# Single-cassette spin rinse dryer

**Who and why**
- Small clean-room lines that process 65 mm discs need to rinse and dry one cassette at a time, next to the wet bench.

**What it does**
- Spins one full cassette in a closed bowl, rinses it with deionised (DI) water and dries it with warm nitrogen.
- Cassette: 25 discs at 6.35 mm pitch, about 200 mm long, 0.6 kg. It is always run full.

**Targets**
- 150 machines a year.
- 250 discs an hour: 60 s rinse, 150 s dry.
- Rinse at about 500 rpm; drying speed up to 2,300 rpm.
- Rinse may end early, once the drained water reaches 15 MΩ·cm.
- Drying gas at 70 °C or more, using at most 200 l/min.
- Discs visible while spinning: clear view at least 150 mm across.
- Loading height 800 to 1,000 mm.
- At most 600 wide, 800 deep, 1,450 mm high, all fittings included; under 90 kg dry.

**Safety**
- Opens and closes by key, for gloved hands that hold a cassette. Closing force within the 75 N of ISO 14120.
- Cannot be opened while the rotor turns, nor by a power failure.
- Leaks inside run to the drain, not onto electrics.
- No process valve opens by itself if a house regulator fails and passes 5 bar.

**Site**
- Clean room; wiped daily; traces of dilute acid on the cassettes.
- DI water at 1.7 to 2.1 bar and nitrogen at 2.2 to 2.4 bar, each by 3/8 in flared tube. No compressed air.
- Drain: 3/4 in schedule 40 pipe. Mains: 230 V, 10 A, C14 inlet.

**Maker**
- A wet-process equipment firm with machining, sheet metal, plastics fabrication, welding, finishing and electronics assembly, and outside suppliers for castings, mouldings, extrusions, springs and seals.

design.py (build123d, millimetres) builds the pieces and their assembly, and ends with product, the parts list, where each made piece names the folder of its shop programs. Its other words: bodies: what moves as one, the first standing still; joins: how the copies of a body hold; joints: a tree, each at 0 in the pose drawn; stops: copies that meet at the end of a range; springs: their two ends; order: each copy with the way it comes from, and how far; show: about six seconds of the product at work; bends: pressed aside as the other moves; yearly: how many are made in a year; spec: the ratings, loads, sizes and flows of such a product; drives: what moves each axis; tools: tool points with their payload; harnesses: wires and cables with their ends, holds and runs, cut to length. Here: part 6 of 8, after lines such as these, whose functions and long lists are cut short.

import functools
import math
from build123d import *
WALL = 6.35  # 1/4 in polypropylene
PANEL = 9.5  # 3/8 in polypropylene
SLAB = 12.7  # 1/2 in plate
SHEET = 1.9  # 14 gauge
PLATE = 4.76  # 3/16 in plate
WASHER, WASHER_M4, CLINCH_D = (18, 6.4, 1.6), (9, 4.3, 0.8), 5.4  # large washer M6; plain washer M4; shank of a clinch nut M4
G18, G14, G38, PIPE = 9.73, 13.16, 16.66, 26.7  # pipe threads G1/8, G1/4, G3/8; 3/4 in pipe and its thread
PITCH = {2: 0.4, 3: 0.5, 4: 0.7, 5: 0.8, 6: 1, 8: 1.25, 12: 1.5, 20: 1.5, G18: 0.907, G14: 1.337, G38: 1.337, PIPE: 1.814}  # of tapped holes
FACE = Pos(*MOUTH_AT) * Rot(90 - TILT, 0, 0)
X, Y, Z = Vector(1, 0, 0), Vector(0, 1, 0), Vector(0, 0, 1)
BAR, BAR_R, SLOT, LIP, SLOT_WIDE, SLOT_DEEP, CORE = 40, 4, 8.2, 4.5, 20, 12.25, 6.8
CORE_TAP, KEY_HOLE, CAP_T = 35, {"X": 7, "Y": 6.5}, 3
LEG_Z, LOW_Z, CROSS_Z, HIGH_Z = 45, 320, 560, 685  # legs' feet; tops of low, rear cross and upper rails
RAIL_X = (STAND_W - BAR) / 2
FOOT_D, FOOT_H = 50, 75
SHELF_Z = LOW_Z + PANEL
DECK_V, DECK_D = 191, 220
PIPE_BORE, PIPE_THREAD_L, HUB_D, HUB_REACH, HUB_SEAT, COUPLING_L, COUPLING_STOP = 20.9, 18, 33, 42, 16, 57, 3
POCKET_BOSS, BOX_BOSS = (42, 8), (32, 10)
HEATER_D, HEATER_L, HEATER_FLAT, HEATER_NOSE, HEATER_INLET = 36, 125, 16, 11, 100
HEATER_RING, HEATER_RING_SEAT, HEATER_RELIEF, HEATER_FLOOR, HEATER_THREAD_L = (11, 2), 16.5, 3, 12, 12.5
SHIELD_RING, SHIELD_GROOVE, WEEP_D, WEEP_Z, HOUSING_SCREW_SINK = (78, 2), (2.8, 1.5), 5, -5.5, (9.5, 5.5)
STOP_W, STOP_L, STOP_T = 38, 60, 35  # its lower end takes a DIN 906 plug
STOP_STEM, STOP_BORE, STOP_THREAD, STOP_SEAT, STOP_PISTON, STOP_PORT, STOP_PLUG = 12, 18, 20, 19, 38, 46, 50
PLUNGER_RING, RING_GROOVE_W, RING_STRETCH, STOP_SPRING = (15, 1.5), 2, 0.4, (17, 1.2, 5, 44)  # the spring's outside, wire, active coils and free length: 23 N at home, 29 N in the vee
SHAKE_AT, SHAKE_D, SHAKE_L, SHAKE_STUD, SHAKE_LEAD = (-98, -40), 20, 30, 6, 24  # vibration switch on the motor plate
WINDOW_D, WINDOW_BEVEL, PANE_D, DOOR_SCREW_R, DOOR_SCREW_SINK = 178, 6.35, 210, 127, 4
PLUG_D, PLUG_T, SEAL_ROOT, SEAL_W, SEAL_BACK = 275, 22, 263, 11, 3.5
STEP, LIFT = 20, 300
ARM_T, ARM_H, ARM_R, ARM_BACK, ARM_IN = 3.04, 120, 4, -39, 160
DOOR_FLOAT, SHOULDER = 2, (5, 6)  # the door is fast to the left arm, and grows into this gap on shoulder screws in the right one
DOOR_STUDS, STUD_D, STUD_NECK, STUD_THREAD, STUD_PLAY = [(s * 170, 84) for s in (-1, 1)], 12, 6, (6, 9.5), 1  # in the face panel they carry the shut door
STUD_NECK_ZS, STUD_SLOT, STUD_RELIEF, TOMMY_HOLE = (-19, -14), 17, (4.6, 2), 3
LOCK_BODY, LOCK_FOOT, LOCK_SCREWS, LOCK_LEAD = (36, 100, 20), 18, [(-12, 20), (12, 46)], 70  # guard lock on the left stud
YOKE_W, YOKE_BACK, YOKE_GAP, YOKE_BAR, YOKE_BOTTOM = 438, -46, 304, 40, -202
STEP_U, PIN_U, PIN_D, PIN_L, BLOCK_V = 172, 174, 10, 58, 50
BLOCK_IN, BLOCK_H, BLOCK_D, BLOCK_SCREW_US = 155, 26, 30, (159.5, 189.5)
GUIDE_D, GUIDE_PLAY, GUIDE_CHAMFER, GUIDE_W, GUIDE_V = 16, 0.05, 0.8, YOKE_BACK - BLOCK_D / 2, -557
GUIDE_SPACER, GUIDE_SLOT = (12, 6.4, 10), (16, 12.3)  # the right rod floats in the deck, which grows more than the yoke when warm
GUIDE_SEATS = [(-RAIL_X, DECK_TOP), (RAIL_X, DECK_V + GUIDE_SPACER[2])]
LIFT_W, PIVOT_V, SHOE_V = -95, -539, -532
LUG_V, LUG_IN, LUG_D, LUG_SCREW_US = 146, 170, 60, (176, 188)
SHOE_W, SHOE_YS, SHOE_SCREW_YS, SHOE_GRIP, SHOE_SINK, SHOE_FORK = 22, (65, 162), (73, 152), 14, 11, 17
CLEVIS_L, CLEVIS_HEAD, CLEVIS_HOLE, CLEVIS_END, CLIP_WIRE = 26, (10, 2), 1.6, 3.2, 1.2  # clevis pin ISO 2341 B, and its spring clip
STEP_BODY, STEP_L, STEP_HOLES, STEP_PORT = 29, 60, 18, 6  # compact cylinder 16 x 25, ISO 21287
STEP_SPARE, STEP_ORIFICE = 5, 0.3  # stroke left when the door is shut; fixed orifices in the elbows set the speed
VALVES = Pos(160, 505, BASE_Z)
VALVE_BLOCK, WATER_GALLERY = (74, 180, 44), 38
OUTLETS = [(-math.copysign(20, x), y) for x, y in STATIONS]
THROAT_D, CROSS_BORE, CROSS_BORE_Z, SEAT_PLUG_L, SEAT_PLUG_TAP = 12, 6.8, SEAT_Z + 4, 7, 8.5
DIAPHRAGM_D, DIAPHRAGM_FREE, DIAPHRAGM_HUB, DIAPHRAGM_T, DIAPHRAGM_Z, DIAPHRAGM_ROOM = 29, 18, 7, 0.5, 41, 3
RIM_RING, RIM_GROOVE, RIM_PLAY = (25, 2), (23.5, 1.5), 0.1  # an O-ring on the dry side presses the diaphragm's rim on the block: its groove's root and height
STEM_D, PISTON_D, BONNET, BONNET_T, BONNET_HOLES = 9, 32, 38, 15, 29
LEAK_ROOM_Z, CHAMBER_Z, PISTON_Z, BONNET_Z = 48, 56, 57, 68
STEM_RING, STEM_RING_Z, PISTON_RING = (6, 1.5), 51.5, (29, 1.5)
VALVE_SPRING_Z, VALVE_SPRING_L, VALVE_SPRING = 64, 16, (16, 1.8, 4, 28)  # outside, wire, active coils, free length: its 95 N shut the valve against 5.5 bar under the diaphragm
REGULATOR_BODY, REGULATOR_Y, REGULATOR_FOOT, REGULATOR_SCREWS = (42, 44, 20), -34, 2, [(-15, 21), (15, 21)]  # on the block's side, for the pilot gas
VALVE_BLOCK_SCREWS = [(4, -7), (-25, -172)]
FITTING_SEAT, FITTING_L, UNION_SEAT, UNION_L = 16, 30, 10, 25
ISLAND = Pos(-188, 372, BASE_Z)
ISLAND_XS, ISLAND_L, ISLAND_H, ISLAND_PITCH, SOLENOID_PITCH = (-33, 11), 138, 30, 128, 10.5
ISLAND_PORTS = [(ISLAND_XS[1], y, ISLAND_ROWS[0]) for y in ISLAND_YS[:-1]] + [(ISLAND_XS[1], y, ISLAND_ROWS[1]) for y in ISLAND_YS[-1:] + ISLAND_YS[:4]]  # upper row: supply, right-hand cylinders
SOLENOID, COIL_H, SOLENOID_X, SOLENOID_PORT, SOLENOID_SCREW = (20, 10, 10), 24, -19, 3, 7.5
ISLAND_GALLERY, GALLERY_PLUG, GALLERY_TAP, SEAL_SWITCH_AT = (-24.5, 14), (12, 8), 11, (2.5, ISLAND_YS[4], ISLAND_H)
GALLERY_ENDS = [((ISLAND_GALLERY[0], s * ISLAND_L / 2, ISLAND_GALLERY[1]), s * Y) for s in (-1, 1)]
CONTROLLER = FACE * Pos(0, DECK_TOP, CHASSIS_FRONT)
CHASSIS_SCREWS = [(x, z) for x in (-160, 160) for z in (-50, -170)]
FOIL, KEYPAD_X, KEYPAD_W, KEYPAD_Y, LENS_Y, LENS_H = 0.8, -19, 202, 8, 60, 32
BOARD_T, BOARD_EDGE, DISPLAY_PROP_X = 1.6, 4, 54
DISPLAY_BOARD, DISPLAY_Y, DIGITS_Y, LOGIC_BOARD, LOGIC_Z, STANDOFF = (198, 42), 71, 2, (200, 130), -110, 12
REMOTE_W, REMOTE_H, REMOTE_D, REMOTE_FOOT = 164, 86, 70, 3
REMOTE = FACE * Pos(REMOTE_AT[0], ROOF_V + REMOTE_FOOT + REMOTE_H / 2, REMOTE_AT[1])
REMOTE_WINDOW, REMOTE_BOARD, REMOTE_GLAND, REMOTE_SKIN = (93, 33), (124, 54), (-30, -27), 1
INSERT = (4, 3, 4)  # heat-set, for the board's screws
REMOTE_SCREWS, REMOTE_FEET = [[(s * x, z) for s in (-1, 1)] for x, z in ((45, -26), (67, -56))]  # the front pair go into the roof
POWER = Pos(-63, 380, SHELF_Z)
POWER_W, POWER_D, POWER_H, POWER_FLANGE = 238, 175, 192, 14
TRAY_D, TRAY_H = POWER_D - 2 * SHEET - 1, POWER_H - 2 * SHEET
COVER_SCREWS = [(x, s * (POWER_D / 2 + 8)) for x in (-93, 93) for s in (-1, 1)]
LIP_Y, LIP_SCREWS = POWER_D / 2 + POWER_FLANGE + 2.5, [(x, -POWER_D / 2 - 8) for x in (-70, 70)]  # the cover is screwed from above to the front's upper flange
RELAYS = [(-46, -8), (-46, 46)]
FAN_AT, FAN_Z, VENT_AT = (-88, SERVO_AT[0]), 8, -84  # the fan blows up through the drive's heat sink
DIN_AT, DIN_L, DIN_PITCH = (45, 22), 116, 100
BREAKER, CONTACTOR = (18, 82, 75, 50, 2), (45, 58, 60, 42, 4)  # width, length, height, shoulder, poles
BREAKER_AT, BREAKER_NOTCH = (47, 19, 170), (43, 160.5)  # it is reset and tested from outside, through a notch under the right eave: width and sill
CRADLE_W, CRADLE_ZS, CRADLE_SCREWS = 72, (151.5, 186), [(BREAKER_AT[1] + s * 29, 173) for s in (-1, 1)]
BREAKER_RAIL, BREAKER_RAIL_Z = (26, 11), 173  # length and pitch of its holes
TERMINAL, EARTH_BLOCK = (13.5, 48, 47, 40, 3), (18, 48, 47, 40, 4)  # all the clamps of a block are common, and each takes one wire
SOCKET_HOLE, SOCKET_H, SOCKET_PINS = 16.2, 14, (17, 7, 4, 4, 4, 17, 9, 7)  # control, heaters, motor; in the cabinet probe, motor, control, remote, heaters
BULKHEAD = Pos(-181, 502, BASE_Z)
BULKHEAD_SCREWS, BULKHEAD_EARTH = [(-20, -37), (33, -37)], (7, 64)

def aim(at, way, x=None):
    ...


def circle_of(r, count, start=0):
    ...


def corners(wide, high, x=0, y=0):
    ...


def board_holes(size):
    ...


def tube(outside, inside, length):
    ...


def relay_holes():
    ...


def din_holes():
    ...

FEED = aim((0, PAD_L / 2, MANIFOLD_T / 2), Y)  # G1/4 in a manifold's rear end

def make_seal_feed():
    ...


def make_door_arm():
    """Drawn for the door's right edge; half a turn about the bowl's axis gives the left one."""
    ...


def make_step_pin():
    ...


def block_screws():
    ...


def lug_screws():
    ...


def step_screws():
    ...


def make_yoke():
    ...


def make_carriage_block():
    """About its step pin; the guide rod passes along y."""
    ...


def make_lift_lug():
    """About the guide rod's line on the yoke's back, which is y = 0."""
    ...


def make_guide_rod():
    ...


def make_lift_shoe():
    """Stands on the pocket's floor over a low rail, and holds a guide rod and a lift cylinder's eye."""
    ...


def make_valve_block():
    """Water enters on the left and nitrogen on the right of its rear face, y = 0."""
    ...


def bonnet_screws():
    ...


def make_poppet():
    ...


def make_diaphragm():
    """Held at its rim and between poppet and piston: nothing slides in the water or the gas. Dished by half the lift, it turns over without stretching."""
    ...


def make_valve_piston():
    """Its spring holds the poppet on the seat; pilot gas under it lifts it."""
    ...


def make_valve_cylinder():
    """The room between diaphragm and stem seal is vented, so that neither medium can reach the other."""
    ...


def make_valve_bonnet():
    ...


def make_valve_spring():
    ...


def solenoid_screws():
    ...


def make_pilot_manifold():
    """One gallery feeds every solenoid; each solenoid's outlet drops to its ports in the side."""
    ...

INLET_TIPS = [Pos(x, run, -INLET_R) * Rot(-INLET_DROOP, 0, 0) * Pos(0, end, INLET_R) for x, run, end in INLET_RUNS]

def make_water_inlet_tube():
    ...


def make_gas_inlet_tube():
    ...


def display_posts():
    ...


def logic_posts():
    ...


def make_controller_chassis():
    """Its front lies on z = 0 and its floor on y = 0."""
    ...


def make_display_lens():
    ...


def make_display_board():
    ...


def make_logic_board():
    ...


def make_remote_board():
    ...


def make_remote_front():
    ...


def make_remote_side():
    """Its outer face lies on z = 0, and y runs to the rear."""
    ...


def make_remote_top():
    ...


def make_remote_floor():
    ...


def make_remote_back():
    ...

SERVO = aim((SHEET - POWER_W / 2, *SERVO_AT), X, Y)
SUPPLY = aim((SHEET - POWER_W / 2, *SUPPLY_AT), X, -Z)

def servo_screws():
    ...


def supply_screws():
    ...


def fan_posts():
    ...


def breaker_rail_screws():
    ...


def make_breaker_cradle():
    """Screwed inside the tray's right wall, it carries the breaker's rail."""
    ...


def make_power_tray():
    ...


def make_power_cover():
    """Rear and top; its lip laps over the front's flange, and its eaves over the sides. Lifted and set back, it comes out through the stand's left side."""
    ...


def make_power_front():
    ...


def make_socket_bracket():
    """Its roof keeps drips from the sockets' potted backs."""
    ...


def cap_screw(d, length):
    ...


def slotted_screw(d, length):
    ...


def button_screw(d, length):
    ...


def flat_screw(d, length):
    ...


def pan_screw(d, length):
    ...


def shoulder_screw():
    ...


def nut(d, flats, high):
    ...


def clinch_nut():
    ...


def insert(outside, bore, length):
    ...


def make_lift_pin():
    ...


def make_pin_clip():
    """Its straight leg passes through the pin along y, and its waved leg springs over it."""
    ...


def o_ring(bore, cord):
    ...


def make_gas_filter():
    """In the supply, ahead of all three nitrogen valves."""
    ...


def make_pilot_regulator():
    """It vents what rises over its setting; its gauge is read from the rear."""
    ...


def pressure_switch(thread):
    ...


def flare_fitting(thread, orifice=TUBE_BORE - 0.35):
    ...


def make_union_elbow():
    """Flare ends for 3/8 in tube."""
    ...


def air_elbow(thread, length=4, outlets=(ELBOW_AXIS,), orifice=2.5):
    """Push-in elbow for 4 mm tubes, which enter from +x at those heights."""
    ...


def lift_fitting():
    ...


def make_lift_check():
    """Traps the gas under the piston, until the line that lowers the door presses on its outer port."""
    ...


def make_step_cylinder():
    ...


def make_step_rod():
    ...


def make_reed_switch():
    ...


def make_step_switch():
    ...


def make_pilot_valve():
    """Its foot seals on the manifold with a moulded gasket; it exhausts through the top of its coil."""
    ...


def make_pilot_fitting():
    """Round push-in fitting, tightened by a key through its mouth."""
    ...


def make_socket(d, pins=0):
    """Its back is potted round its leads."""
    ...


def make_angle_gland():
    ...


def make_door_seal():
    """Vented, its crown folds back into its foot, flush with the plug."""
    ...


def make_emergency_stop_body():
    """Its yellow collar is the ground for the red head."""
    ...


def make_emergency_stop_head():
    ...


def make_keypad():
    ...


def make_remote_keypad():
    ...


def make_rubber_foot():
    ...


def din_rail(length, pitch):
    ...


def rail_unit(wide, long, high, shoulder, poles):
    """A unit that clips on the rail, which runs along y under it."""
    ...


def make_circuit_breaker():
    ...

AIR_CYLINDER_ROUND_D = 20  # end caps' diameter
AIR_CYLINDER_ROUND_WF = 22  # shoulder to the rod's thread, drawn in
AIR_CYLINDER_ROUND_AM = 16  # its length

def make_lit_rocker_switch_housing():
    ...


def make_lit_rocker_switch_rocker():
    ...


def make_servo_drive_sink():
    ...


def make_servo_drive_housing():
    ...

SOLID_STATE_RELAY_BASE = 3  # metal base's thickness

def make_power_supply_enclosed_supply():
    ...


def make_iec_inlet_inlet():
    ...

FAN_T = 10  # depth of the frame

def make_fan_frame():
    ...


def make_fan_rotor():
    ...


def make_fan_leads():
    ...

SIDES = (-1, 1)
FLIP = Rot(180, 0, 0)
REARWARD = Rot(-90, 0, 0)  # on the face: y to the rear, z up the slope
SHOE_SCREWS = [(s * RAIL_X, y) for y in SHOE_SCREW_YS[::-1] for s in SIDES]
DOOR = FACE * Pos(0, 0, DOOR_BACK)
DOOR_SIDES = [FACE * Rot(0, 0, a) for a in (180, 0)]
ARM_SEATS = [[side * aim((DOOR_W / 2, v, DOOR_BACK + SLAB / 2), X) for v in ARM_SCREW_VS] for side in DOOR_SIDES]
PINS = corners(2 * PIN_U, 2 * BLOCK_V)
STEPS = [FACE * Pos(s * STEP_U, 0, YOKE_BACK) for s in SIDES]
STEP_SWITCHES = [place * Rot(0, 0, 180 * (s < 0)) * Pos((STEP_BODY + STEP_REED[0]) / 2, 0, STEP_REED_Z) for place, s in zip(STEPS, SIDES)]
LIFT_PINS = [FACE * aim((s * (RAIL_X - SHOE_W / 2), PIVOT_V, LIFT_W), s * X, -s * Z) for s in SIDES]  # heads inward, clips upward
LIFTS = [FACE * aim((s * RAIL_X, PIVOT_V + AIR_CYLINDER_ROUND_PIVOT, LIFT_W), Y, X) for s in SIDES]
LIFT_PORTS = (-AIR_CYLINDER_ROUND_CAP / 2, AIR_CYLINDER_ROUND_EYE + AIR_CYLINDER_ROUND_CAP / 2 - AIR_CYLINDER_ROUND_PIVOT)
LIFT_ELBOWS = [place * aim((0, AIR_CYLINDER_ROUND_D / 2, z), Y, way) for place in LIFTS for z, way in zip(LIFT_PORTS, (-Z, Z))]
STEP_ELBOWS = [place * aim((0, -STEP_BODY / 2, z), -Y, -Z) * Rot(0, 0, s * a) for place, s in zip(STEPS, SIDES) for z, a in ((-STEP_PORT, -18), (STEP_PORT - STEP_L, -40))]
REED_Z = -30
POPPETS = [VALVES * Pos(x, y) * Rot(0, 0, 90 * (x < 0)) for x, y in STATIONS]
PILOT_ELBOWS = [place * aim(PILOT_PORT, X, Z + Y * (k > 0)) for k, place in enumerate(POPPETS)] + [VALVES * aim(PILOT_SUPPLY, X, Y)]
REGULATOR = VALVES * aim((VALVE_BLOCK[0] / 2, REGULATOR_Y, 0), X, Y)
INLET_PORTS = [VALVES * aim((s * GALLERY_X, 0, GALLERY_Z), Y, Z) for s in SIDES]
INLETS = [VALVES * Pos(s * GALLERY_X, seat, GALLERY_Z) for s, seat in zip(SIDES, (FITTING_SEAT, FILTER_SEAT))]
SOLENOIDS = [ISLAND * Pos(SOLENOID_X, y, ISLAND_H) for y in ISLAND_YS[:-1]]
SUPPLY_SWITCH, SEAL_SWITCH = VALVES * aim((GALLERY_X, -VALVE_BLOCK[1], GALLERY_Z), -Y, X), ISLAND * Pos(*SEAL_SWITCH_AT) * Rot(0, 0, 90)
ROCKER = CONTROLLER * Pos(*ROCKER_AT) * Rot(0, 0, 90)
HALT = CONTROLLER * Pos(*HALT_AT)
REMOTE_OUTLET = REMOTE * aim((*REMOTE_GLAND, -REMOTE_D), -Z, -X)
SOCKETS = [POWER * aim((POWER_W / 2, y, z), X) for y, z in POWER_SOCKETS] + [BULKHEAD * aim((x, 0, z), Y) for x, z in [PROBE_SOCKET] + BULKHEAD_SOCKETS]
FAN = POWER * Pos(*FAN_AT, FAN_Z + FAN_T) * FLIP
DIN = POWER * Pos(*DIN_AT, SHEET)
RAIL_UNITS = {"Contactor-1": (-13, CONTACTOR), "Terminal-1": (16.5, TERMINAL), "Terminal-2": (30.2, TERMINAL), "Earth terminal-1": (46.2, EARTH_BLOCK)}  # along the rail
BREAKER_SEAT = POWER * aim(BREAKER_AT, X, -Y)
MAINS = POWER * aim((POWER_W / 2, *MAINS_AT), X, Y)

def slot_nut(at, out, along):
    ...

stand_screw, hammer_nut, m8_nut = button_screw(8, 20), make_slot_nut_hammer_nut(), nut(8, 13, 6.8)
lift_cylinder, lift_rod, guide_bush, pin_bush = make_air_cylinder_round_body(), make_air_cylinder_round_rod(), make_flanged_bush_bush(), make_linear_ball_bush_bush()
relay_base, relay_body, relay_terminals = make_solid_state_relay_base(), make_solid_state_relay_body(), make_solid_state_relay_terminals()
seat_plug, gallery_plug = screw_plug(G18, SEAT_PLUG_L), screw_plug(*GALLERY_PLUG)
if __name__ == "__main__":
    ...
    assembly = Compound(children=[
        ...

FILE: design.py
        DOOR * Pos(0, 0, SEAL_BACK - PLUG_T) * make_door_seal(),  # Door seal-1
        FACE * make_seal_feed(),  # Seal feed-1
        *[DOOR * Pos(x, y, SLAB - DOOR_SCREW_SINK) * slotted_screw(5, 20) for x, y in circle_of(DOOR_SCREW_R, 4, 45)],  # Door screw
        *[side * make_door_arm() for side in DOOR_SIDES],  # Door arm
        *[seat * tube(*WASHER_M4[:2], DOOR_FLOAT) for seat in ARM_SEATS[0]],  # Arm spacer
        *[seat * Pos(0, 0, DOOR_FLOAT + ARM_T) * button_screw(4, 16) for seat in ARM_SEATS[0]],  # Arm screw
        *[seat * shoulder_screw() for seat in ARM_SEATS[1]],  # Arm shoulder screw
        *[FACE * Pos(u, v, ARM_BACK) * make_step_pin() for u, v in PINS],  # Step pin
        *[FACE * Pos(u, v, ARM_BACK + ARM_T) * button_screw(5, 12) for u, v in PINS],  # Pin screw
        *[place * make_step_rod() for place in STEPS],  # Step rod
        *[FACE * Pos(s * STEP_U, 0, ARM_BACK + ARM_T) * button_screw(4, 10) for s in SIDES],  # Step rod screw
        *[place * make_step_cylinder() for place in STEPS],  # Step cylinder
        *[place * make_step_switch() for place in STEP_SWITCHES],  # Step switch
        *[FACE * Pos(u, v, YOKE_BACK + PLATE) * flat_screw(4, 12) for u, v in step_screws()],  # Step cylinder screw
        *[place * air_elbow(5, orifice=STEP_ORIFICE) for place in STEP_ELBOWS],  # Step elbow
        FACE * Pos(0, 0, YOKE_BACK) * make_yoke(),  # Yoke-1
        *[FACE * Pos(u, v, YOKE_BACK) * Rot(0, 0, 180 * (u < 0)) * make_carriage_block() for u, v in PINS],  # Carriage block
        *[FACE * Pos(u, v, YOKE_BACK) * FLIP * pin_bush for u, v in PINS],  # Pin bush
        *[FACE * aim((u, v, GUIDE_W), v * Y) * guide_bush for u, v in corners(2 * RAIL_X, 2 * BLOCK_V + BLOCK_H)],  # Guide bush
        *[FACE * Pos(s * RAIL_X, LUG_V + SLAB / 2, YOKE_BACK) * REARWARD * Rot(0, 180 * (s < 0), 0) * make_lift_lug() for s in SIDES],  # Lift lug
        *[FACE * Pos(u, v, YOKE_BACK + PLATE) * flat_screw(4, 16) for u, v in block_screws() + lug_screws()],  # Yoke screw
        *[FACE * aim((s * RAIL_X, GUIDE_V, GUIDE_W), Y) * make_guide_rod() for s in SIDES],  # Guide rod
        FACE * aim((RAIL_X, DECK_V, GUIDE_W), Y) * tube(*GUIDE_SPACER),  # Guide spacer-1
        *[FACE * aim((u, v, GUIDE_W), Y) * tube(*WASHER) for u, v in GUIDE_SEATS],  # Guide washer
        *[FACE * aim((u, v + WASHER[2], GUIDE_W), Y) * button_screw(6, 20) for u, v in GUIDE_SEATS],  # Guide screw
        *[Pos(s * RAIL_X, 0, SHELF_Z) * make_lift_shoe() for s in SIDES],  # Lift shoe
        *[Pos(x, y, SHELF_Z + SHOE_GRIP) * cap_screw(6, 35) for x, y in SHOE_SCREWS],  # Shoe screw
        *[slot_nut((x, y, LOW_Z), Z, Y) * hammer_nut for x, y in SHOE_SCREWS],  # Shoe nut
        *[place * lift_cylinder for place in LIFTS],  # Lift cylinder
        *[place * Pos(0, 0, LIFT) * lift_rod for place in LIFTS],  # Lift rod
        *[place * Pos(0, 0, z) * make_reed_switch() for place in LIFTS for z in (REED_Z, REED_Z - LIFT)],  # Reed switch
        *[place * lift_fitting() for place in LIFT_ELBOWS[::2]],  # Lift elbow
        *[place * make_lift_check() for place in LIFT_ELBOWS[1::2]],  # Lift check valve
        *[FACE * aim((s * RAIL_X, LUG_V, LIFT_W), -Y) * nut(6, 10, 3) for s in SIDES],  # Lift nut
        *[place * make_lift_pin() for place in LIFT_PINS],  # Lift pin
        *[place * Pos(0, 0, CLEVIS_L - CLEVIS_END) * make_pin_clip() for place in LIFT_PINS],  # Pin clip

        VALVES * make_valve_block(),  # Valve block-1
        *[VALVES * Pos(x, y, VALVE_BLOCK[2]) * cap_screw(5, 55) for x, y in VALVE_BLOCK_SCREWS],  # Valve block screw
        *[place * make_poppet() for place in POPPETS],  # Poppet
        *[place * make_diaphragm() for place in POPPETS],  # Diaphragm
        *[place * Pos(0, 0, DIAPHRAGM_Z + DIAPHRAGM_T + RIM_GROOVE[1] / 2) * o_ring(*RIM_RING) for place in POPPETS],  # Rim O-ring
        *[place * make_valve_cylinder() for place in POPPETS],  # Valve cylinder
        *[place * make_valve_piston() for place in POPPETS],  # Valve piston
        *[place * Pos(0, 0, VALVE_SPRING_Z) * cap_screw(3, 30) for place in POPPETS],  # Poppet screw
        *[place * Pos(0, 0, STEM_RING_Z) * o_ring(*STEM_RING) for place in POPPETS],  # Stem O-ring
        *[place * Pos(0, 0, PISTON_Z + 3) * o_ring(*PISTON_RING) for place in POPPETS],  # Piston O-ring
        *[place * Pos(0, 0, VALVE_SPRING_Z) * make_valve_spring() for place in POPPETS],  # Valve spring
        *[place * Pos(0, 0, BONNET_Z) * make_valve_bonnet() for place in POPPETS],  # Valve bonnet
        *[VALVES * Pos(x, y, BONNET_Z + BONNET_T) * cap_screw(4, 50) for x, y in bonnet_screws()],  # Bonnet screw
        *[VALVES * Pos(x, y, VALVE_BLOCK[2]) * flare_fitting(G14) for x, y in OUTLETS],  # Outlet fitting
        INLET_PORTS[0] * flare_fitting(G14),  # Inlet fitting-1
        INLET_PORTS[1] * make_gas_filter(),  # Gas filter-1
        *[VALVES * aim((math.copysign(VALVE_BLOCK[0] / 2, x), y, CROSS_BORE_Z), x * X) * seat_plug for x, y in OUTLETS],  # Seat plug
        SUPPLY_SWITCH * pressure_switch(G14),  # Supply pressure switch-1
        *[place * air_elbow(5) for place in PILOT_ELBOWS[:4]],  # Valve elbow
        PILOT_ELBOWS[4] * air_elbow(G18, 8),  # Pilot elbow-1
        REGULATOR * make_pilot_regulator(),  # Pilot regulator-1
        *[REGULATOR * Pos(x, y, REGULATOR_BODY[2]) * cap_screw(3, 30) for x, y in REGULATOR_SCREWS],  # Regulator screw
        INLETS[0] * make_water_inlet_tube(),  # Water inlet tube-1
        INLETS[1] * make_gas_inlet_tube(),  # Gas inlet tube-1
        *[place * tip * Pos(0, UNION_SEAT) * make_union_elbow() for place, tip in zip(INLETS, INLET_TIPS)],  # Union elbow
        ISLAND * make_pilot_manifold(),  # Pilot manifold-1
        *[place * make_pilot_valve() for place in SOLENOIDS],  # Pilot valve
        *[ISLAND * Pos(x, y, ISLAND_H + SOLENOID[2]) * cap_screw(2, 16) for x, y in solenoid_screws()],  # Pilot valve screw
        *[ISLAND * aim(port, X) * make_pilot_fitting() for port in ISLAND_PORTS],  # Pilot fitting
        *[ISLAND * aim(mouth, out) * gallery_plug for mouth, out in GALLERY_ENDS],  # Gallery plug
        SEAL_SWITCH * pressure_switch(G18),  # Door pressure switch-1
        *[ISLAND * Pos(0, s * ISLAND_PITCH / 2, ISLAND_H) * cap_screw(4, 40) for s in SIDES],  # Island screw

        CONTROLLER * make_controller_chassis(),  # Controller chassis-1
        *[CONTROLLER * aim((x, -PANEL, z), -Y) * button_screw(4, 16) for x, z in CHASSIS_SCREWS],  # Chassis screw
        *[CONTROLLER * aim((x, SHEET, z), Y) * clinch_nut() for x, z in CHASSIS_SCREWS],  # Chassis nut
        CONTROLLER * make_keypad(),  # Keypad-1
        CONTROLLER * Pos(KEYPAD_X, LENS_Y) * make_display_lens(),  # Display lens-1
        ROCKER * make_lit_rocker_switch_housing(),  # Switch housing-1
        ROCKER * make_lit_rocker_switch_rocker(),  # Switch rocker-1
        HALT * make_emergency_stop_body(),  # Emergency stop body-1
        HALT * make_emergency_stop_head(),  # Emergency stop head-1
        HALT * Pos(0, 0, -SHEET) * FLIP * nut(16, 19, 3),  # Emergency stop nut-1
        CONTROLLER * Pos(KEYPAD_X, DISPLAY_Y, -STANDOFF - BOARD_T) * make_display_board(),  # Display board-1
        *[CONTROLLER * Pos(x, y) * FLIP * tube(4.2, 3, STANDOFF) for x, y in display_posts()],  # Display standoff
        *[CONTROLLER * Pos(x, y, -STANDOFF - BOARD_T) * FLIP * pan_screw(3, 6) for x, y in display_posts()],  # Display screw
        CONTROLLER * Pos(0, STANDOFF, LOGIC_Z) * REARWARD * make_logic_board(),  # Logic board-1
        *[CONTROLLER * aim((x, 0, z), Y) * tube(4.2, 3, STANDOFF) for x, z in logic_posts()],  # Logic standoff
        *[CONTROLLER * aim((x, STANDOFF + BOARD_T, z), Y) * pan_screw(3, 6) for x, z in logic_posts()],  # Logic screw
        REMOTE * make_remote_front(),  # Remote front-1
        *[REMOTE * Pos(x, y, -WALL) * FLIP * insert(*INSERT) for x, y in board_holes(REMOTE_BOARD)],  # Remote insert
        *[REMOTE * aim((s * REMOTE_W / 2, 0, 0), s * X, -s * Y) * make_remote_side() for s in SIDES],  # Remote side
        REMOTE * Pos(0, -REMOTE_H / 2) * REARWARD * make_remote_floor(),  # Remote floor-1
        REMOTE * Pos(0, REMOTE_H / 2 - WALL) * REARWARD * make_remote_top(),  # Remote top-1
        REMOTE * Pos(0, 0, -REMOTE_D) * make_remote_back(),  # Remote back-1
        *[REMOTE * aim((s * REMOTE_W / 2, 0, SLAB / 2 - REMOTE_D), s * X) * flat_screw(3, 14) for s in SIDES],  # Remote screw
        REMOTE_OUTLET * make_angle_gland(),  # Remote gland-1
        REMOTE * Pos(0, 0, -WALL) * make_remote_keypad(),  # Remote keypad-1
        REMOTE * Pos(0, 0, -WALL - FOIL) * FLIP * make_remote_board(),  # Remote board-1
        *[REMOTE * Pos(x, y, -WALL - FOIL - BOARD_T) * FLIP * pan_screw(3, 6) for x, y in board_holes(REMOTE_BOARD)],  # Remote board screw
        *[REMOTE * aim((x, -REMOTE_H / 2, z), Y) * make_rubber_foot() for x, z in REMOTE_FEET],  # Rubber foot
        *[REMOTE * aim((x, -REMOTE_H / 2, z), -Y) * tube(*WASHER_M4[:2], REMOTE_FOOT) for x, z in REMOTE_SCREWS],  # Remote spacer
        *[REMOTE * aim((x, WALL - REMOTE_H / 2, z), Y) * button_screw(4, 16) for x, z in REMOTE_SCREWS],  # Roof screw

        POWER * make_power_tray(),  # Power tray-1
        POWER * make_power_cover(),  # Power cover-1
        POWER * Rot(0, 0, 180) * make_power_front(),  # Power front-1
        *[POWER * Pos(x, y, TRAY_H) * FLIP * clinch_nut() for x, y in LIP_SCREWS],  # Lip nut
        *[POWER * Pos(x, y, POWER_H) * button_screw(4, 10) for x, y in LIP_SCREWS],  # Lip screw
        *[POWER * Pos(x, y, SHEET) * button_screw(4, 10) for x, y in COVER_SCREWS],  # Cover screw
        POWER * SERVO * make_servo_drive_sink(),  # Drive sink-1
        POWER * SERVO * make_servo_drive_housing(),  # Motor drive-1
        *[POWER * aim(p, -X) * button_screw(4, 10) for p in servo_screws()],  # Sink screw
        *[POWER * aim(p, X, Y) * Pos(0, 0, SHEET + 3) * nut(4, 7, 3.2) for p in servo_screws()],  # Sink nut
        FAN * make_fan_frame(),  # Fan frame-1
        FAN * make_fan_rotor(),  # Fan rotor-1
        FAN * make_fan_leads(),  # Fan leads-1
        *[POWER * Pos(x, y) * tube(4.2, 3, FAN_Z) for x, y in fan_posts()],  # Fan standoff
        *[POWER * Pos(x, y, FAN_Z + FAN_T) * pan_screw(3, 16) for x, y in fan_posts()],  # Fan screw
        POWER * SUPPLY * make_power_supply_enclosed_supply(),  # Power supply-1
        *[POWER * aim(p, -X) * pan_screw(3, 4) for p in supply_screws()],  # Supply screw
        *[POWER * Pos(x, y, SHEET) * relay_base for x, y in RELAYS],  # Relay base
        *[POWER * Pos(x, y, SHEET) * relay_body for x, y in RELAYS],  # Relay
        *[POWER * Pos(x, y, SHEET) * relay_terminals for x, y in RELAYS],  # Relay terminals
        *[POWER * Pos(x, y, SHEET + SOLID_STATE_RELAY_BASE) * button_screw(4, 14) for x, y in relay_holes()],  # Relay screw
        DIN * din_rail(DIN_L, DIN_PITCH),  # Mounting rail-1
        *[POWER * Pos(x, y, SHEET + 1) * button_screw(4, 12) for x, y in din_holes()],  # Rail screw
        POWER * make_breaker_cradle(),  # Breaker cradle-1
        *[POWER * aim(p, -X) * Pos(0, 0, SHEET) * clinch_nut() for p in breaker_rail_screws() + [(POWER_W / 2 - SHEET, y, z) for y, z in CRADLE_SCREWS]],  # Cradle nut
        *[POWER * aim((POWER_W / 2, y, z), X) * button_screw(4, 10) for y, z in CRADLE_SCREWS],  # Cradle screw

        POWER * aim((*BREAKER_AT[:2], BREAKER_RAIL_Z), X, Y) * din_rail(*BREAKER_RAIL),  # Breaker rail-1
        *[POWER * aim(p, X) * Pos(0, 0, 1) * button_screw(4, 10) for p in breaker_rail_screws()],  # Breaker rail screw
        BREAKER_SEAT * make_circuit_breaker(),  # Circuit breaker-1
        DIN * Pos(0, RAIL_UNITS["Contactor-1"][0]) * rail_unit(*CONTACTOR),  # Contactor-1
        *[DIN * Pos(0, y) * rail_unit(*size) for y, size in RAIL_UNITS.values() if size == TERMINAL],  # Terminal
        DIN * Pos(0, RAIL_UNITS["Earth terminal-1"][0]) * rail_unit(*EARTH_BLOCK),  # Earth terminal-1
        MAINS * make_iec_inlet_inlet(),  # Mains inlet-1
        SOCKETS[0] * make_socket(16),  # Box control socket-1
        SOCKETS[1] * make_socket(16),  # Box heater socket-1
        SOCKETS[2] * make_socket(16),  # Box motor socket-1
        SOCKETS[3] * make_socket(12),  # Probe socket-1
        SOCKETS[4] * make_socket(16, SOCKET_PINS[4]),  # Cabinet motor socket-1
        SOCKETS[5] * make_socket(16, SOCKET_PINS[5]),  # Cabinet control socket-1
        SOCKETS[6] * make_socket(16),  # Remote socket-1
        SOCKETS[7] * make_socket(16, SOCKET_PINS[7]),  # Cabinet heater socket-1
        *[place * Pos(0, 0, -SHEET) * FLIP * nut(16, 19, 3) for place in SOCKETS[:3] + SOCKETS[4:]],  # Socket nut
        SOCKETS[3] * Pos(0, 0, -SHEET) * FLIP * nut(12, 14, 3),  # Probe socket nut-1
        BULKHEAD * make_socket_bracket(),  # Socket bracket-1
        *[BULKHEAD * Pos(x, y, SHEET) * button_screw(4, 12) for x, y in BULKHEAD_SCREWS],  # Bracket screw
    ])


# ---------------------------------------------------------------- product

def copies(name, *numbers):
    """With one number, so many copies; with two, from the first to the last."""
    first, last = numbers if len(numbers) == 2 else (1, *numbers)
    return [f"{name}-{k}" for k in range(first, last + 1)]


def each(*names, copy=1):
    return [f"{name}-{copy}" for name in names]


def xyz(p):
    return [round(c, 5) for c in (p.position if isinstance(p, Location) else Vector(p))]


def axis_of(place, way=Z):
    return (place * Pos(way)).position - place.position


def thread(male, d, pitch, start, end):
    """Between two points, or two heights on z."""
    start, end = [(0, 0, p) if isinstance(p, (int, float)) else p for p in (start, end)]
    return {"male": male, "d": d, "pitch": pitch, "from": xyz(start), "to": xyz(end)}


def made(material, finish, *names, **more):
    return {name: {"folder": name.lower().replace(" ", "_"), "material": material, "finish": finish, **more} for name in names}


def standard(size, *names):
    return {name: {"bought": size, "material": "stainless steel 304", "finish": "stainless steel"} for name in names}


def unit(name, material, finish, grams, *threads, **more):
    return {"bought": name, "material": material, "finish": finish, "grams": grams, **({"threads": list(threads)} if threads else {}), **more}


def joined(how, one, *others):
    return [[other, one, how] for other in others]


def paired(how, ones, others):
    return [[a, b, how] for a, b in zip(ones, others)]


def put(what, way=None, travel=40):
    step = {"put": [what] if isinstance(what, str) else what}
    return step if way is None else {**step, "from": xyz(way), "travel": travel}


def lead(what, *moves):
    """Several straight moves, from its place outward."""
    return {**put(what), "path": [xyz(move) for move in moves]}


def group(name, *steps):
    return {"group": name, "steps": list(steps)}


WHITE, CREAM, GREY, PIPE_GREY, BLACK = "#ecece8 plastic", "#e4dcb4 plastic", "#6d7072 plastic", "#55585b plastic", "black plastic"
MOTOR = "frameless brushless motor 85 x 23, 230 V 400 W, 1.4 N m, 4.2 N m peak, 3000 rpm, Hall sensors"
MOUNT = "rubber buffer mount 30 x 20 M8, two studs 20 mm"
LIFT_CYLINDER = "round air cylinder 16 x 300, magnetic piston, with two reed switches 24 V"
STEP_CYLINDER = "compact air cylinder 16 x 25, magnetic piston, with a reed switch 24 V 0.1 A"
GUARD_LOCK = "solenoid guard lock 24 V 4 W, spring to lock, 1000 N, two positive-opening contacts, key release"
FAN_UNIT = "axial fan 40 x 40 x 10, 24 V 1 W, 11 m3/h"
BLANKET = "silicone blanket heater 230 V 290 W with sealed thermostat 60 C +/-3 K and thermal fuse"
FORK = "optical fork sensor 5 V on its board, slot 3.2"
SWITCH = "lit rocker switch 21 x 15, cut-out 19.2 x 13, 1-pole, 6 A, 230 V"
HALT_UNIT = "emergency stop ISO 13850, latching mushroom head 30, M16 x 1 with nut, positive-opening contact 250 V 3 A"
SERVO_UNIT = "servo drive 0.4 kW, 230 V, 2.8 A, 40 x 168 x 170"  # its own braking resistor takes the rotor's 1.2 kJ over a ramp of 30 s
RELAY = "solid state relay 10 A, 24 to 380 V AC, control 3 to 32 V DC"
HAMMER_NUT = unit("hammer nut for profile 40, slot 8, M6, steel", "mild steel", "zinc steel", 4.6, thread(False, 6, 1, 2.2, -5))
WASHER_M6 = unit("large washer ISO7093 M6, 18 x 1.6, stainless", "stainless steel 304", "stainless steel", 2.8)
FLARE_G14 = unit("flare fitting G1/4 for 3/8 in tube, PFA", "PFA", WHITE, 14, thread(True, G14, PITCH[G14], 0, -7))
ELBOW_M5 = unit("push-in elbow M5 for 4 mm tube", "PBT and nickel-plated brass", "light grey plastic", 4, thread(True, 5, 0.8, 0, -4))

PIECES = {
    **made("aluminium 6063-T6", "aluminium", "Cross rail", "Low rail", "Upper rail", "Post"),
    **{name: piece for leg, top in (("Front leg", LOW_Z - BAR - LEG_Z), ("Rear leg", HIGH_Z - BAR - LEG_Z))
       for name, piece in made("aluminium 6063-T6", "aluminium", leg, threads=[thread(False, 8, 1.25, 0, CORE_TAP), thread(False, 8, 1.25, top, top - CORE_TAP)]).items()},
    **made("PP", WHITE, "Shelf", "Pocket floor", "Pocket left side", "Pocket right side", "Pocket front", "Pocket back", "Pocket dam", "Base", "Gutter spout", "Cleat", "Wire bridge",
           "Drain box floor", "Drain box front", "Drain box back", "Drain box outlet side", "Drain box side", "Drain box spigot", "Drain screen",
           "Hood left side", "Hood right side", "Roof", "Ledge", "Apron", "Deck", "Jamb", "Header", "Face panel", "Fascia", "Rear panel", "Keeper",
           "Door plate", "Seal carrier", "Valve bonnet", "Remote front", "Remote side", "Remote floor", "Remote top", "Remote back"),
    **made("PP", WHITE, "Pocket boss", threads=[thread(False, PIPE, PITCH[PIPE], POCKET_BOSS[1], -WALL)]),
    **made("PP", WHITE, "Drain box boss", threads=[thread(False, PIPE, PITCH[PIPE], BOX_BOSS[1], -WALL)]),
    **made("PVC", PIPE_GREY, "Pocket nipple", "Box pipe", threads=[thread(True, PIPE, PITCH[PIPE], PIPE_THREAD_L, 0)]),
    **made("PVC", PIPE_GREY, "Front side pipe", "Rear side pipe", "Cross pipe", "Upper down pipe", "Lower down pipe", "Tail pipe"),
    **made("stainless steel 316L", "polished stainless steel", "Bowl shell", "Bowl mouth", "Bowl back", "Trough", "Bowl outlet", "Nozzle pad", "Front shield", "Drive plate",
           "Rotor back", "Rotor ring", "Heater helix"),
    **made("stainless steel 17-4PH", "polished stainless steel", "Rotor rail", "Retaining rod"),  # H1150, which yields at 725 MPa: loaded, they bend with up to 240 MPa at 2600 rpm
    **made("stainless steel 316L", "polished stainless steel", "Gas manifold", threads=[thread(False, G14, PITCH[G14], FEED, FEED * Pos(0, 0, -HEATER_NOSE - 2.5))]),
    **made("stainless steel 316L", "polished stainless steel", "Heater body", threads=[thread(True, G14, PITCH[G14], -HEATER_RELIEF, -HEATER_NOSE)]),
    **made("stainless steel 304", "stainless steel", "Frame side", "Saddle", "Frame brace", "Motor plate", "Frame foot", "Encoder disc", "Door arm", "Seal feed", "Guide rod", "Positioner plunger"),
    **made("stainless steel 304", "stainless steel", "Positioner spring", "Valve spring"),
    **made("stainless steel 304", "stainless steel", "Door stud", threads=[thread(True, STUD_THREAD[0], PITCH[STUD_THREAD[0]], STUD_RELIEF[1], STUD_THREAD[1])]),
    **made("stainless steel 17-4PH", "ground steel", "Shaft"),
    **made("hardened shaft steel", "chrome", "Step pin"),
    **made("aluminium 6061-T6", "aluminium", "Cam hub", "Yoke", "Carriage block", "Lift shoe", "Pilot manifold"),
    **made("aluminium 6061-T6", "aluminium", "Lift lug", threads=[thread(False, 6, 1, *[(0, YOKE_BACK - LIFT_W, s * SLAB / 2) for s in SIDES]),
                                                                  *[thread(False, 4, 0.7, (u - RAIL_X, 0, 0), (u - RAIL_X, 14, 0)) for u in LUG_SCREW_US]]),
    **made("aluminium 6061-T6", "black anodised", "Motor housing", "Positioner body"),
    **made("aluminium 5052-H32", "aluminium", "Power tray", "Socket bracket"),
    **made("aluminium 5052-H32", "black paint", "Power cover", "Power front"),
    **made("steel DC01", "black paint", "Controller chassis"),
    **made("phenolic laminate", "#5e4a3c plastic", "Cam"),
    **made("PVDF", WHITE, "Water manifold", "Valve block", "Valve piston"),
    **made("acetal (POM)", WHITE, "Valve cylinder"),
    **made("PCTFE", "white plastic", "Poppet"),
    **made("PTFE", "white plastic", "Diaphragm", flexible=True),
    **made("PFA", "#cfd8e0 plastic", "Rod sleeve", "Water inlet tube", "Gas inlet tube"),
    **made("silicone", "#b5482f rubber", "Manifold gasket"),
    **made("PC", "clear", "Window"),
    **made("PC", "#281513 plastic", "Display lens"),
    **made("FR4", "green", "Display board", "Logic board", "Remote board"),
    **made("PC", "clear", "Hatch guard"),
    **made("PP", WHITE, "Batten", "Panel catch"),
    **made("aluminium 5052-H32", "aluminium", "Breaker cradle"),

    # Outside the bowl, the screws of the motor, frame, cam, positioner and carriage get threadlocker where both threads are metal.
    **standard("ISO7380 M8x20", "Cross rail screw", "Low rail screw", "Leg screw", "Post screw", "Drive screw"),
    **standard("ISO7380 M6x30", "Base screw"),
    **standard("ISO7380 M6x20", "Shelf screw", "Guide screw"),
    **standard("ISO7380 M6x12", "Angle screw", "Gusset screw", "Stand earth screw"),
    **standard("ISO7380 M5x12", "Pin screw"),
    **standard("ISO7380 M4x16", "Arm screw", "Chassis screw", "Roof screw"),
    **standard("ISO7380 M4x14", "Relay screw"),
    **standard("ISO7380 M4x12", "Rail screw", "Bracket screw"),
    **standard("ISO7380 M4x10", "Cover screw", "Lip screw", "Sink screw", "Step rod screw", "Cradle screw", "Breaker rail screw"),
    **standard("ISO4762 M6x35", "Shoe screw"),
    **standard("ISO4762 M6x20", "Rotor screw"),
    **standard("ISO4762 M6x16", "Shield screw"),
    **standard("ISO4762 M6x14", "Saddle screw", "Strut screw"),
    **standard("ISO4762 M5x55", "Valve block screw"),
    **standard("ISO4762 M5x16", "Housing screw", "Tail screw"),
    **standard("ISO4017 M5x16", "Cam screw"),
    **standard("ISO4017 M4x40", "Positioner screw"),
    **standard("ISO4762 M4x50", "Bonnet screw"),
    **standard("ISO4762 M4x40", "Island screw"),
    **standard("ISO4762 M4x30", "Manifold screw"),
    **standard("ISO4762 M4x16", "Earth stud"),
    **standard("ISO4762 M3x30", "Poppet screw", "Regulator screw"),
    **standard("ISO4762 M3x6", "Plunger screw"),
    **standard("ISO4762 M2x16", "Pilot valve screw"),
    **standard("ISO10642 M5x30", "Batten screw"),
    **standard("ISO10642 M5x20", "Rear screw"),
    **standard("ISO10642 M4x12", "Step cylinder screw"),
    **standard("ISO10642 M4x20", "Face screw"),
    **standard("ISO10642 M4x16", "Sensor screw", "Lock screw", "Yoke screw"),
    **standard("ISO10642 M3x25", "Keeper screw"),
    **standard("ISO10642 M3x14", "Remote screw"),
    **standard("ISO7045 M3x20", "Fork screw"),
    **standard("ISO7045 M3x16", "Fan screw"),
    **standard("ISO7045 M3x6", "Display screw", "Logic screw", "Remote board screw"),
    **standard("ISO7045 M3x4", "Supply screw"),
    **standard("ISO4032 M8", "Foot nut"),
    **standard("ISO4032 M4", "Sink nut", "Earth nut", "Lug nut"),
    **standard("ISO4035 M6", "Lift nut"),
    **standard("ISO7040 M12", "Tail nut"),
    **standard("ISO7040 M8", "Mount nut"),
    **standard("ISO10511 M3", "Guard nut"),
    **standard("ISO7089 M12", "Tail washer"),
    **standard("ISO7089 M6", "Saddle washer", "Strut washer"),
    **standard("ISO7089 M4", "Earth washer", "Manifold washer"),
    **standard("ISO2338 3x8", "Disc pin"),
    **standard("ISO2338 3x10", "Roller pin"),
    **standard("CLINCH M4", "Chassis nut", "Lip nut", "Cradle nut"),
    **standard("STANDOFF M3x12", "Display standoff", "Logic standoff"),
    **standard("STANDOFF M3x8", "Fan standoff"),
    **{f"{name} {ring}": {"bought": size} for name, size in (("Front bearing", "BEARING 6205"), ("Rear bearing", "BEARING 6204"), ("Roller", "BEARING 623")) for ring in ("inner", "outer")},
    **{f"{name} O-ring": {"bought": f"ORING {bore}x{cord}", "material": "FKM rubber"} for name, (bore, cord) in (("Shield", SHIELD_RING), ("Nose", HEATER_RING), ("Plunger", PLUNGER_RING), ("Stem", STEM_RING), ("Piston", PISTON_RING), ("Rim", RIM_RING))},
    "Fascia magnet": {"bought": "MAGNET 8x5"}, "Door magnet": {"bought": "MAGNET 8x5"},
    "Remote insert": {"bought": "INSERT M3x4"}, "Stud insert": {"bought": "INSERT M6x10"},
    "Hood screw": {"bought": "ISO10642 M5x20", "material": "PVDF", "finish": WHITE},
    "Tie mount screw": {"bought": "ISO10642 M3x8", "material": "PA6", "finish": CREAM},
    "Motor gland": {"bought": "GLAND M12"},

    # Pipe threads are drawn straight; those without an O-ring are tapered on the fitting and sealed with PTFE tape
    "Shelf washer": WASHER_M6, "Base washer": WASHER_M6, "Guide washer": WASHER_M6,
    "Stand earth washer": unit("heavy washer DIN 7349 M6, 17 x 3, stainless", "stainless steel 304", "stainless steel", 4.6),
    "Angle nut": HAMMER_NUT, "Gusset nut": HAMMER_NUT, "Shelf nut": HAMMER_NUT, "Strut nut": HAMMER_NUT, "Base nut": HAMMER_NUT, "Shoe nut": HAMMER_NUT, "Stand earth nut": HAMMER_NUT,
    "Feed fitting": FLARE_G14, "Outlet fitting": FLARE_G14, "Inlet fitting": FLARE_G14,
    "Positioner elbow": ELBOW_M5, "Valve elbow": ELBOW_M5,
    "Step elbow": unit("push-in elbow M5 for 4 mm tube, with a 0.3 mm orifice", "PBT and nickel-plated brass", "light grey plastic", 4, thread(True, 5, 0.8, 0, -4)),
    "Pilot regulator": unit("miniature relieving pressure regulator with gauge, 10 bar in, locked at 2.2 bar, push-in for 4 mm tube", "PBT", "light grey plastic", 55),
    "Pilot elbow": unit("push-in elbow R1/8 for 4 mm tube, PP", "PP", "light grey plastic", 4, thread(True, G18, PITCH[G18], 0, -8)),
    "Pilot fitting": unit("push-in fitting M5 for 4 mm tube, round, hexagon socket", "nickel-plated brass", "nickel", 3, thread(True, 5, 0.8, 0, -4)),
    "Corner angle": unit("angle bracket 26 x 26 x 38 for profile 40", "aluminium", "aluminium", 15),
    "Gusset": unit("gusset bracket 40 x 40 x 36 for profile 40, die-cast", "aluminium", "dark grey paint", 35),
    "End cap": unit("end cap for profile 40 x 40", "PA6", BLACK, 6),
    "Levelling foot": unit("levelling foot 50, M8 x 60, stainless", "stainless steel 304", "polished stainless steel", 110, thread(True, 8, 1.25, 23, FOOT_H)),
    "Strut channel": unit("strut channel 41 x 41 x 200, glass-filled polyester", "glass-filled polyester", "#d9d3bd plastic", 125),
    "Pipe elbow": unit("elbow 3/4 in schedule 40, solvent sockets, PVC", "PVC", GREY, 40),
    "Pipe tee": unit("tee 3/4 in schedule 40, solvent sockets, PVC", "PVC", GREY, 55),
    "Pipe coupling": unit("coupling 3/4 in schedule 40, solvent sockets, PVC", "PVC", GREY, 32),
    "Pipe marker": unit("snap-around pipe marker clip for 3/4 in pipe", "PVC", "#e3b90f plastic", 10, flexible=True),
    "Resistivity probe": unit("resistivity cell 0.05 /cm, 3/4 in pipe thread, titanium electrodes", "stainless steel 316", "stainless steel", 160, thread(True, PIPE, PITCH[PIPE], 0, PANEL)),
    "Drain hose": unit("moulded silicone elbow hose, fabric reinforced, 1-1/4 in bore, legs 60 and 280", "silicone rubber", "#dcdcd6 rubber", 170),
    "Hose clip": unit("worm-drive hose clip 32 to 50, stainless", "stainless steel 304", "stainless steel", 20),
    "Outlet grommet": unit("membrane grommet for a hole of 46 in a panel of 8, EPDM", "EPDM rubber", "black rubber", 7),
    "Nozzle": unit("full-cone spray nozzle G1/8, PVDF", "PVDF", WHITE, 2, thread(True, G18, PITCH[G18], 0, 7)),
    "Purge check valve": unit("check valve G1/8 to 3/8 in flare, 0.02 bar, PFA", "PFA", WHITE, 20, thread(True, G18, PITCH[G18], 0, -7)),
    "Dry gas fitting": unit("flare fitting G1/8 for 3/8 in tube, PFA", "PFA", WHITE, 13, thread(True, G18, PITCH[G18], 0, -7)),
    "Orifice fitting": unit("flare fitting G1/8 for 3/8 in tube with a 0.8 mm orifice, PFA", "PFA", WHITE, 13, thread(True, G18, PITCH[G18], 0, -7)),  # holds the idle purge to 15 l/min
    "Union elbow": unit("union elbow, flare ends for 3/8 in tube, PFA", "PFA", "#ebe6d8 plastic", 22),
    "Gas pressure switch": unit("pressure switch G1/8, 0.2 to 2 bar, 250 V 4 A, stainless", "stainless steel 316", "stainless steel", 70, thread(True, G18, PITCH[G18], 0, -7)),
    "Door pressure switch": unit("pressure switch G1/8, 0.2 to 2 bar, 250 V 4 A, stainless", "stainless steel 316", "stainless steel", 70, thread(True, G18, PITCH[G18], 0, -7)),
    "Supply pressure switch": unit("pressure switch G1/4, 1 to 10 bar, 250 V 4 A, stainless", "stainless steel 316", "stainless steel", 75, thread(True, G14, PITCH[G14], 0, -7)),
    "Cartridge heater": unit("screw-in cartridge heater G3/8, 12.5 x 100, 230 V 400 W, with thermocouple", "stainless steel 316L", "stainless steel", 110, thread(True, G38, PITCH[G38], 0, -10)),
    "Gas filter": unit("in-line gas filter 0.003 um, PTFE membrane, G1/4 to 3/8 in flare", "PFA", WHITE, 80, thread(True, G14, PITCH[G14], 0, -7)),
    "Heater cut-out": unit("bimetal thermal cut-out 150 C, 250 V 10 A, M4 stud, sealed, with leads", "ceramic and aluminium", "aluminium", 8, thread(True, 4, 0.7, 0, -4)),
    "Blanket heater": unit(BLANKET, "silicone rubber", "#b5482f rubber", 60),
    "Blanket thermostat": unit(BLANKET, "phenolic and aluminium", BLACK, 6),
    "Mount foot": unit(MOUNT, "zinc steel", "zinc steel", 18.4, thread(True, 8, 1.25, 0, -20)),
    "Mount rubber": unit(MOUNT, "rubber, 55 shore a", "black", 12.7, flexible=True),
    "Mount head": unit(MOUNT, "zinc steel", "zinc steel", 18.4, thread(True, 8, 1.25, 20, 40)),
    "Motor stator": unit(MOTOR, "laminated silicon steel", "steel", 290),
    "Motor windings": unit(MOTOR, "copper, potted", "copper", 170),
    "Motor magnets": unit(MOTOR, "steel ring with neodymium magnets", "nickel", 190),
    "Motor leads": unit(MOTOR, "copper wire in ptfe, glass-epoxy board", "green", 3.5),
    "Preload washer": unit("wave spring washer for bearing 6204, 46.5 x 40, 150 N", "spring steel", "bright steel", 2, flexible=True),
    "Shaft seal": unit("PTFE lip shaft seal 25 x 40 x 7, dry running, 316L case", "filled PTFE and stainless steel 316L", "stainless steel", 20),
    "Slinger": unit("water slinger ring for a 25 shaft, 38 x 2, FKM", "FKM rubber", "black rubber", 2.5),
    "Drive key": unit("parallel key DIN6885 A 6 x 6 x 14, stainless", "stainless steel 316", "stainless steel", 3.6),
    "Cam key": unit("parallel key DIN6885 A 5 x 5 x 12, stainless", "stainless steel 316", "stainless steel", 2.2),
    "Drive washer": unit("large washer ISO7093 M8, 24 x 2, stainless", "stainless steel 316", "stainless steel", 6.3),
    "Drive lock washer": unit("wedge lock washer pair M8, 13.5 x 2, stainless", "stainless steel 316L", "stainless steel", 1.3),
    "Rotor lock washer": unit("wedge lock washer pair M6, 10.8 x 2.2, stainless", "stainless steel 316L", "stainless steel", 0.9),
    "Guide spacer": unit("spacer sleeve 12 x 6.4 x 10, stainless", "stainless steel 304", "stainless steel", 6.4),
    "Cam washer": unit("large washer ISO7093 M5, 15 x 1, stainless", "stainless steel 304", "stainless steel", 1.2),
    "Fork board": unit(FORK, "FR4", "#1f6b58 plastic", 2),
    "Optical fork": unit(FORK, "PC", BLACK, 1),
    "Fork post": unit(FORK, "PA6", "white plastic", 0.2),
    "Fork spacer": unit("spacer sleeve 6 x 3.2 x 15, nylon", "PA6", "white plastic", 0.4),
    "Positioner plug": unit("taper screw plug DIN906 M20 x 1.5, hexagon socket, sealant coated", "steel", "blackened steel", 19.3, thread(True, STOP_THREAD, PITCH[STOP_THREAD], 0, STOP_PLUG - STOP_L)),
    "Door seal": unit("inflatable seal 263 x 11 x 6, convoluted, 5.5 travel radially outward, FKM, fabric reinforced, 3 bar", "FKM rubber", "black rubber", 80),
    "Window O-ring": unit("hollow O-ring 194 x 5, wall 1, FKM 60 Shore A", "FKM rubber", "black rubber", 14),  # 230 N squeeze it by 1.3; drawn solid
    "Door sensor": unit("magnetic proximity switch 24 V, PNP, 1.2 mT, flat, M4", "PBT", BLACK, 12, thread(False, 4, 0.7, 0, -8)),
    "Door lock": unit(GUARD_LOCK, "PBT-GF30", BLACK, 150, *[thread(False, 4, 0.7, (x, y, 0), (x, y, -10)) for x, y in LOCK_SCREWS]),
    "Lock bolt": unit(GUARD_LOCK, "stainless steel", "stainless steel", 8),
    "Door screw": unit("slotted pan head screw ISO 1580, M5 x 20, stainless", "stainless steel 304", "stainless steel", 4, thread(True, 5, 0.8, 0, -20)),
    "Arm spacer": unit("spacer washer 9 x 4.3 x 2, stainless", "stainless steel 304", "stainless steel", 0.8),
    "Arm shoulder screw": unit("shoulder screw 5 x 6, M4, stainless", "stainless steel 304", "stainless steel", 3.4, thread(True, 4, 0.7, 0, -8)),
    "Step cylinder": unit(STEP_CYLINDER, "aluminium", "aluminium", 90, *[thread(False, 4, 0.7, (x, y, 0), (x, y, -10)) for x, y in corners(STEP_HOLES, STEP_HOLES)],
                          *[thread(False, 5, 0.8, (0, -STEP_BODY / 2, z), (0, 4.5 - STEP_BODY / 2, z)) for z in (-STEP_PORT, STEP_PORT - STEP_L)]),
    "Step rod": unit(STEP_CYLINDER, "stainless steel", "chrome", 22, thread(False, 4, 0.7, ARM_BACK - YOKE_BACK, ARM_BACK - YOKE_BACK - 10)),
    "Step switch": unit(STEP_CYLINDER, "PA6", BLACK, 2),
    "Vibration switch": unit("vibration switch 24 V, PNP, normally closed, 5 to 100 Hz, trips at 0.5 mm, M6 stud, with lead", "stainless steel 304", "stainless steel", 55, thread(True, SHAKE_STUD, PITCH[SHAKE_STUD], 0, -SHAKE_STUD)),
    "Lift pin": unit("clevis pin with head ISO 2341 B, 6 x 26, stainless", "stainless steel 304", "stainless steel", 6.9),
    "Pin clip": unit("spring cotter R-clip 1.2 for a 6 mm pin, stainless", "stainless spring steel", "stainless steel", 0.6, flexible=True),
    "Pin bush": unit("linear ball bush 10 x 19 x 29, sealed", "bearing steel", "ground steel", 30),
    "Guide bush": unit("flanged plain bush 16 x 18 x 17, flange 24, plastic", "filled pa6 with solid lubricant", "dark grey plastic", 1.6),
    "Lift cylinder": unit(LIFT_CYLINDER, "stainless steel 304 and aluminium", "aluminium", 140, *[thread(False, 5, 0.8, (0, AIR_CYLINDER_ROUND_D / 2, z), (0, AIR_CYLINDER_ROUND_D / 2 - 5, z)) for z in LIFT_PORTS]),
    "Lift rod": unit(LIFT_CYLINDER, "stainless steel", "chrome", 90, thread(True, 6, 1, AIR_CYLINDER_ROUND_WF, AIR_CYLINDER_ROUND_WF + AIR_CYLINDER_ROUND_AM)),
    "Reed switch": unit(LIFT_CYLINDER, "PA6", BLACK, 6),
    "Lift elbow": unit("double push-in elbow M5 for 4 mm tube, with a 0.5 mm orifice", "PBT and nickel-plated brass", "light grey plastic", 8, thread(True, 5, 0.8, 0, -4)),
    "Lift check valve": unit("air-operated check valve M5, push-in for 4 mm tube, with a 0.5 mm orifice", "PBT and nickel-plated brass", "light grey plastic", 20, thread(True, 5, 0.8, 0, -4)),
    "Seat plug": unit("taper pipe plug R1/8, hexagon socket, PVDF", "PVDF", WHITE, 0.8, thread(True, G18, PITCH[G18], 0, -SEAT_PLUG_L)),
    "Gallery plug": unit("taper screw plug M12 x 1.5, hexagon socket, sealant coated", "nickel-plated brass", "nickel", 6, thread(True, 12, 1.5, 0, -GALLERY_PLUG[1])),
    "Pilot valve": unit("miniature solenoid valve 3/2, 10 mm, 24 V 1 W, for a manifold, with gasket", "PPS and copper", "dark grey plastic", 12),
    "Keypad": unit("membrane keypad 202 x 52, five keys, self-adhesive", "polyester", "#1c1c1e plastic", 12),
    "Remote keypad": unit("membrane keypad 124 x 54, five keys", "polyester", "#2a1614 plastic", 8),
    "Switch housing": unit(SWITCH, "pa66", BLACK, 3.2),
    "Switch rocker": unit(SWITCH, "pc", "red plastic", 1.1),
    "Emergency stop body": unit(HALT_UNIT, "PBT", "#e3b90f plastic", 12, thread(True, 16, 1, 0, -12)),
    "Emergency stop head": unit(HALT_UNIT, "PBT", "red plastic", 9),
    "Emergency stop nut": unit(HALT_UNIT, "nickel-plated brass", "nickel", 3, thread(False, 16, 1, 0, 3)),
    "Rubber foot": unit("push-in rubber foot 10 x 3 for a hole of 5", "EPDM rubber", "light grey rubber", 0.4),
    "Remote spacer": unit("spacer washer 9 x 4.3 x 3, nylon", "PA6", "white plastic", 0.2),
    "Remote gland": unit("right-angle cable gland M12 x 1.5", "PA6", "light grey plastic", 7, thread(True, 12, 1.5, 0, -8)),
    "Tie mount": unit("cable tie mount 28 x 28", "PA6", CREAM, 2),
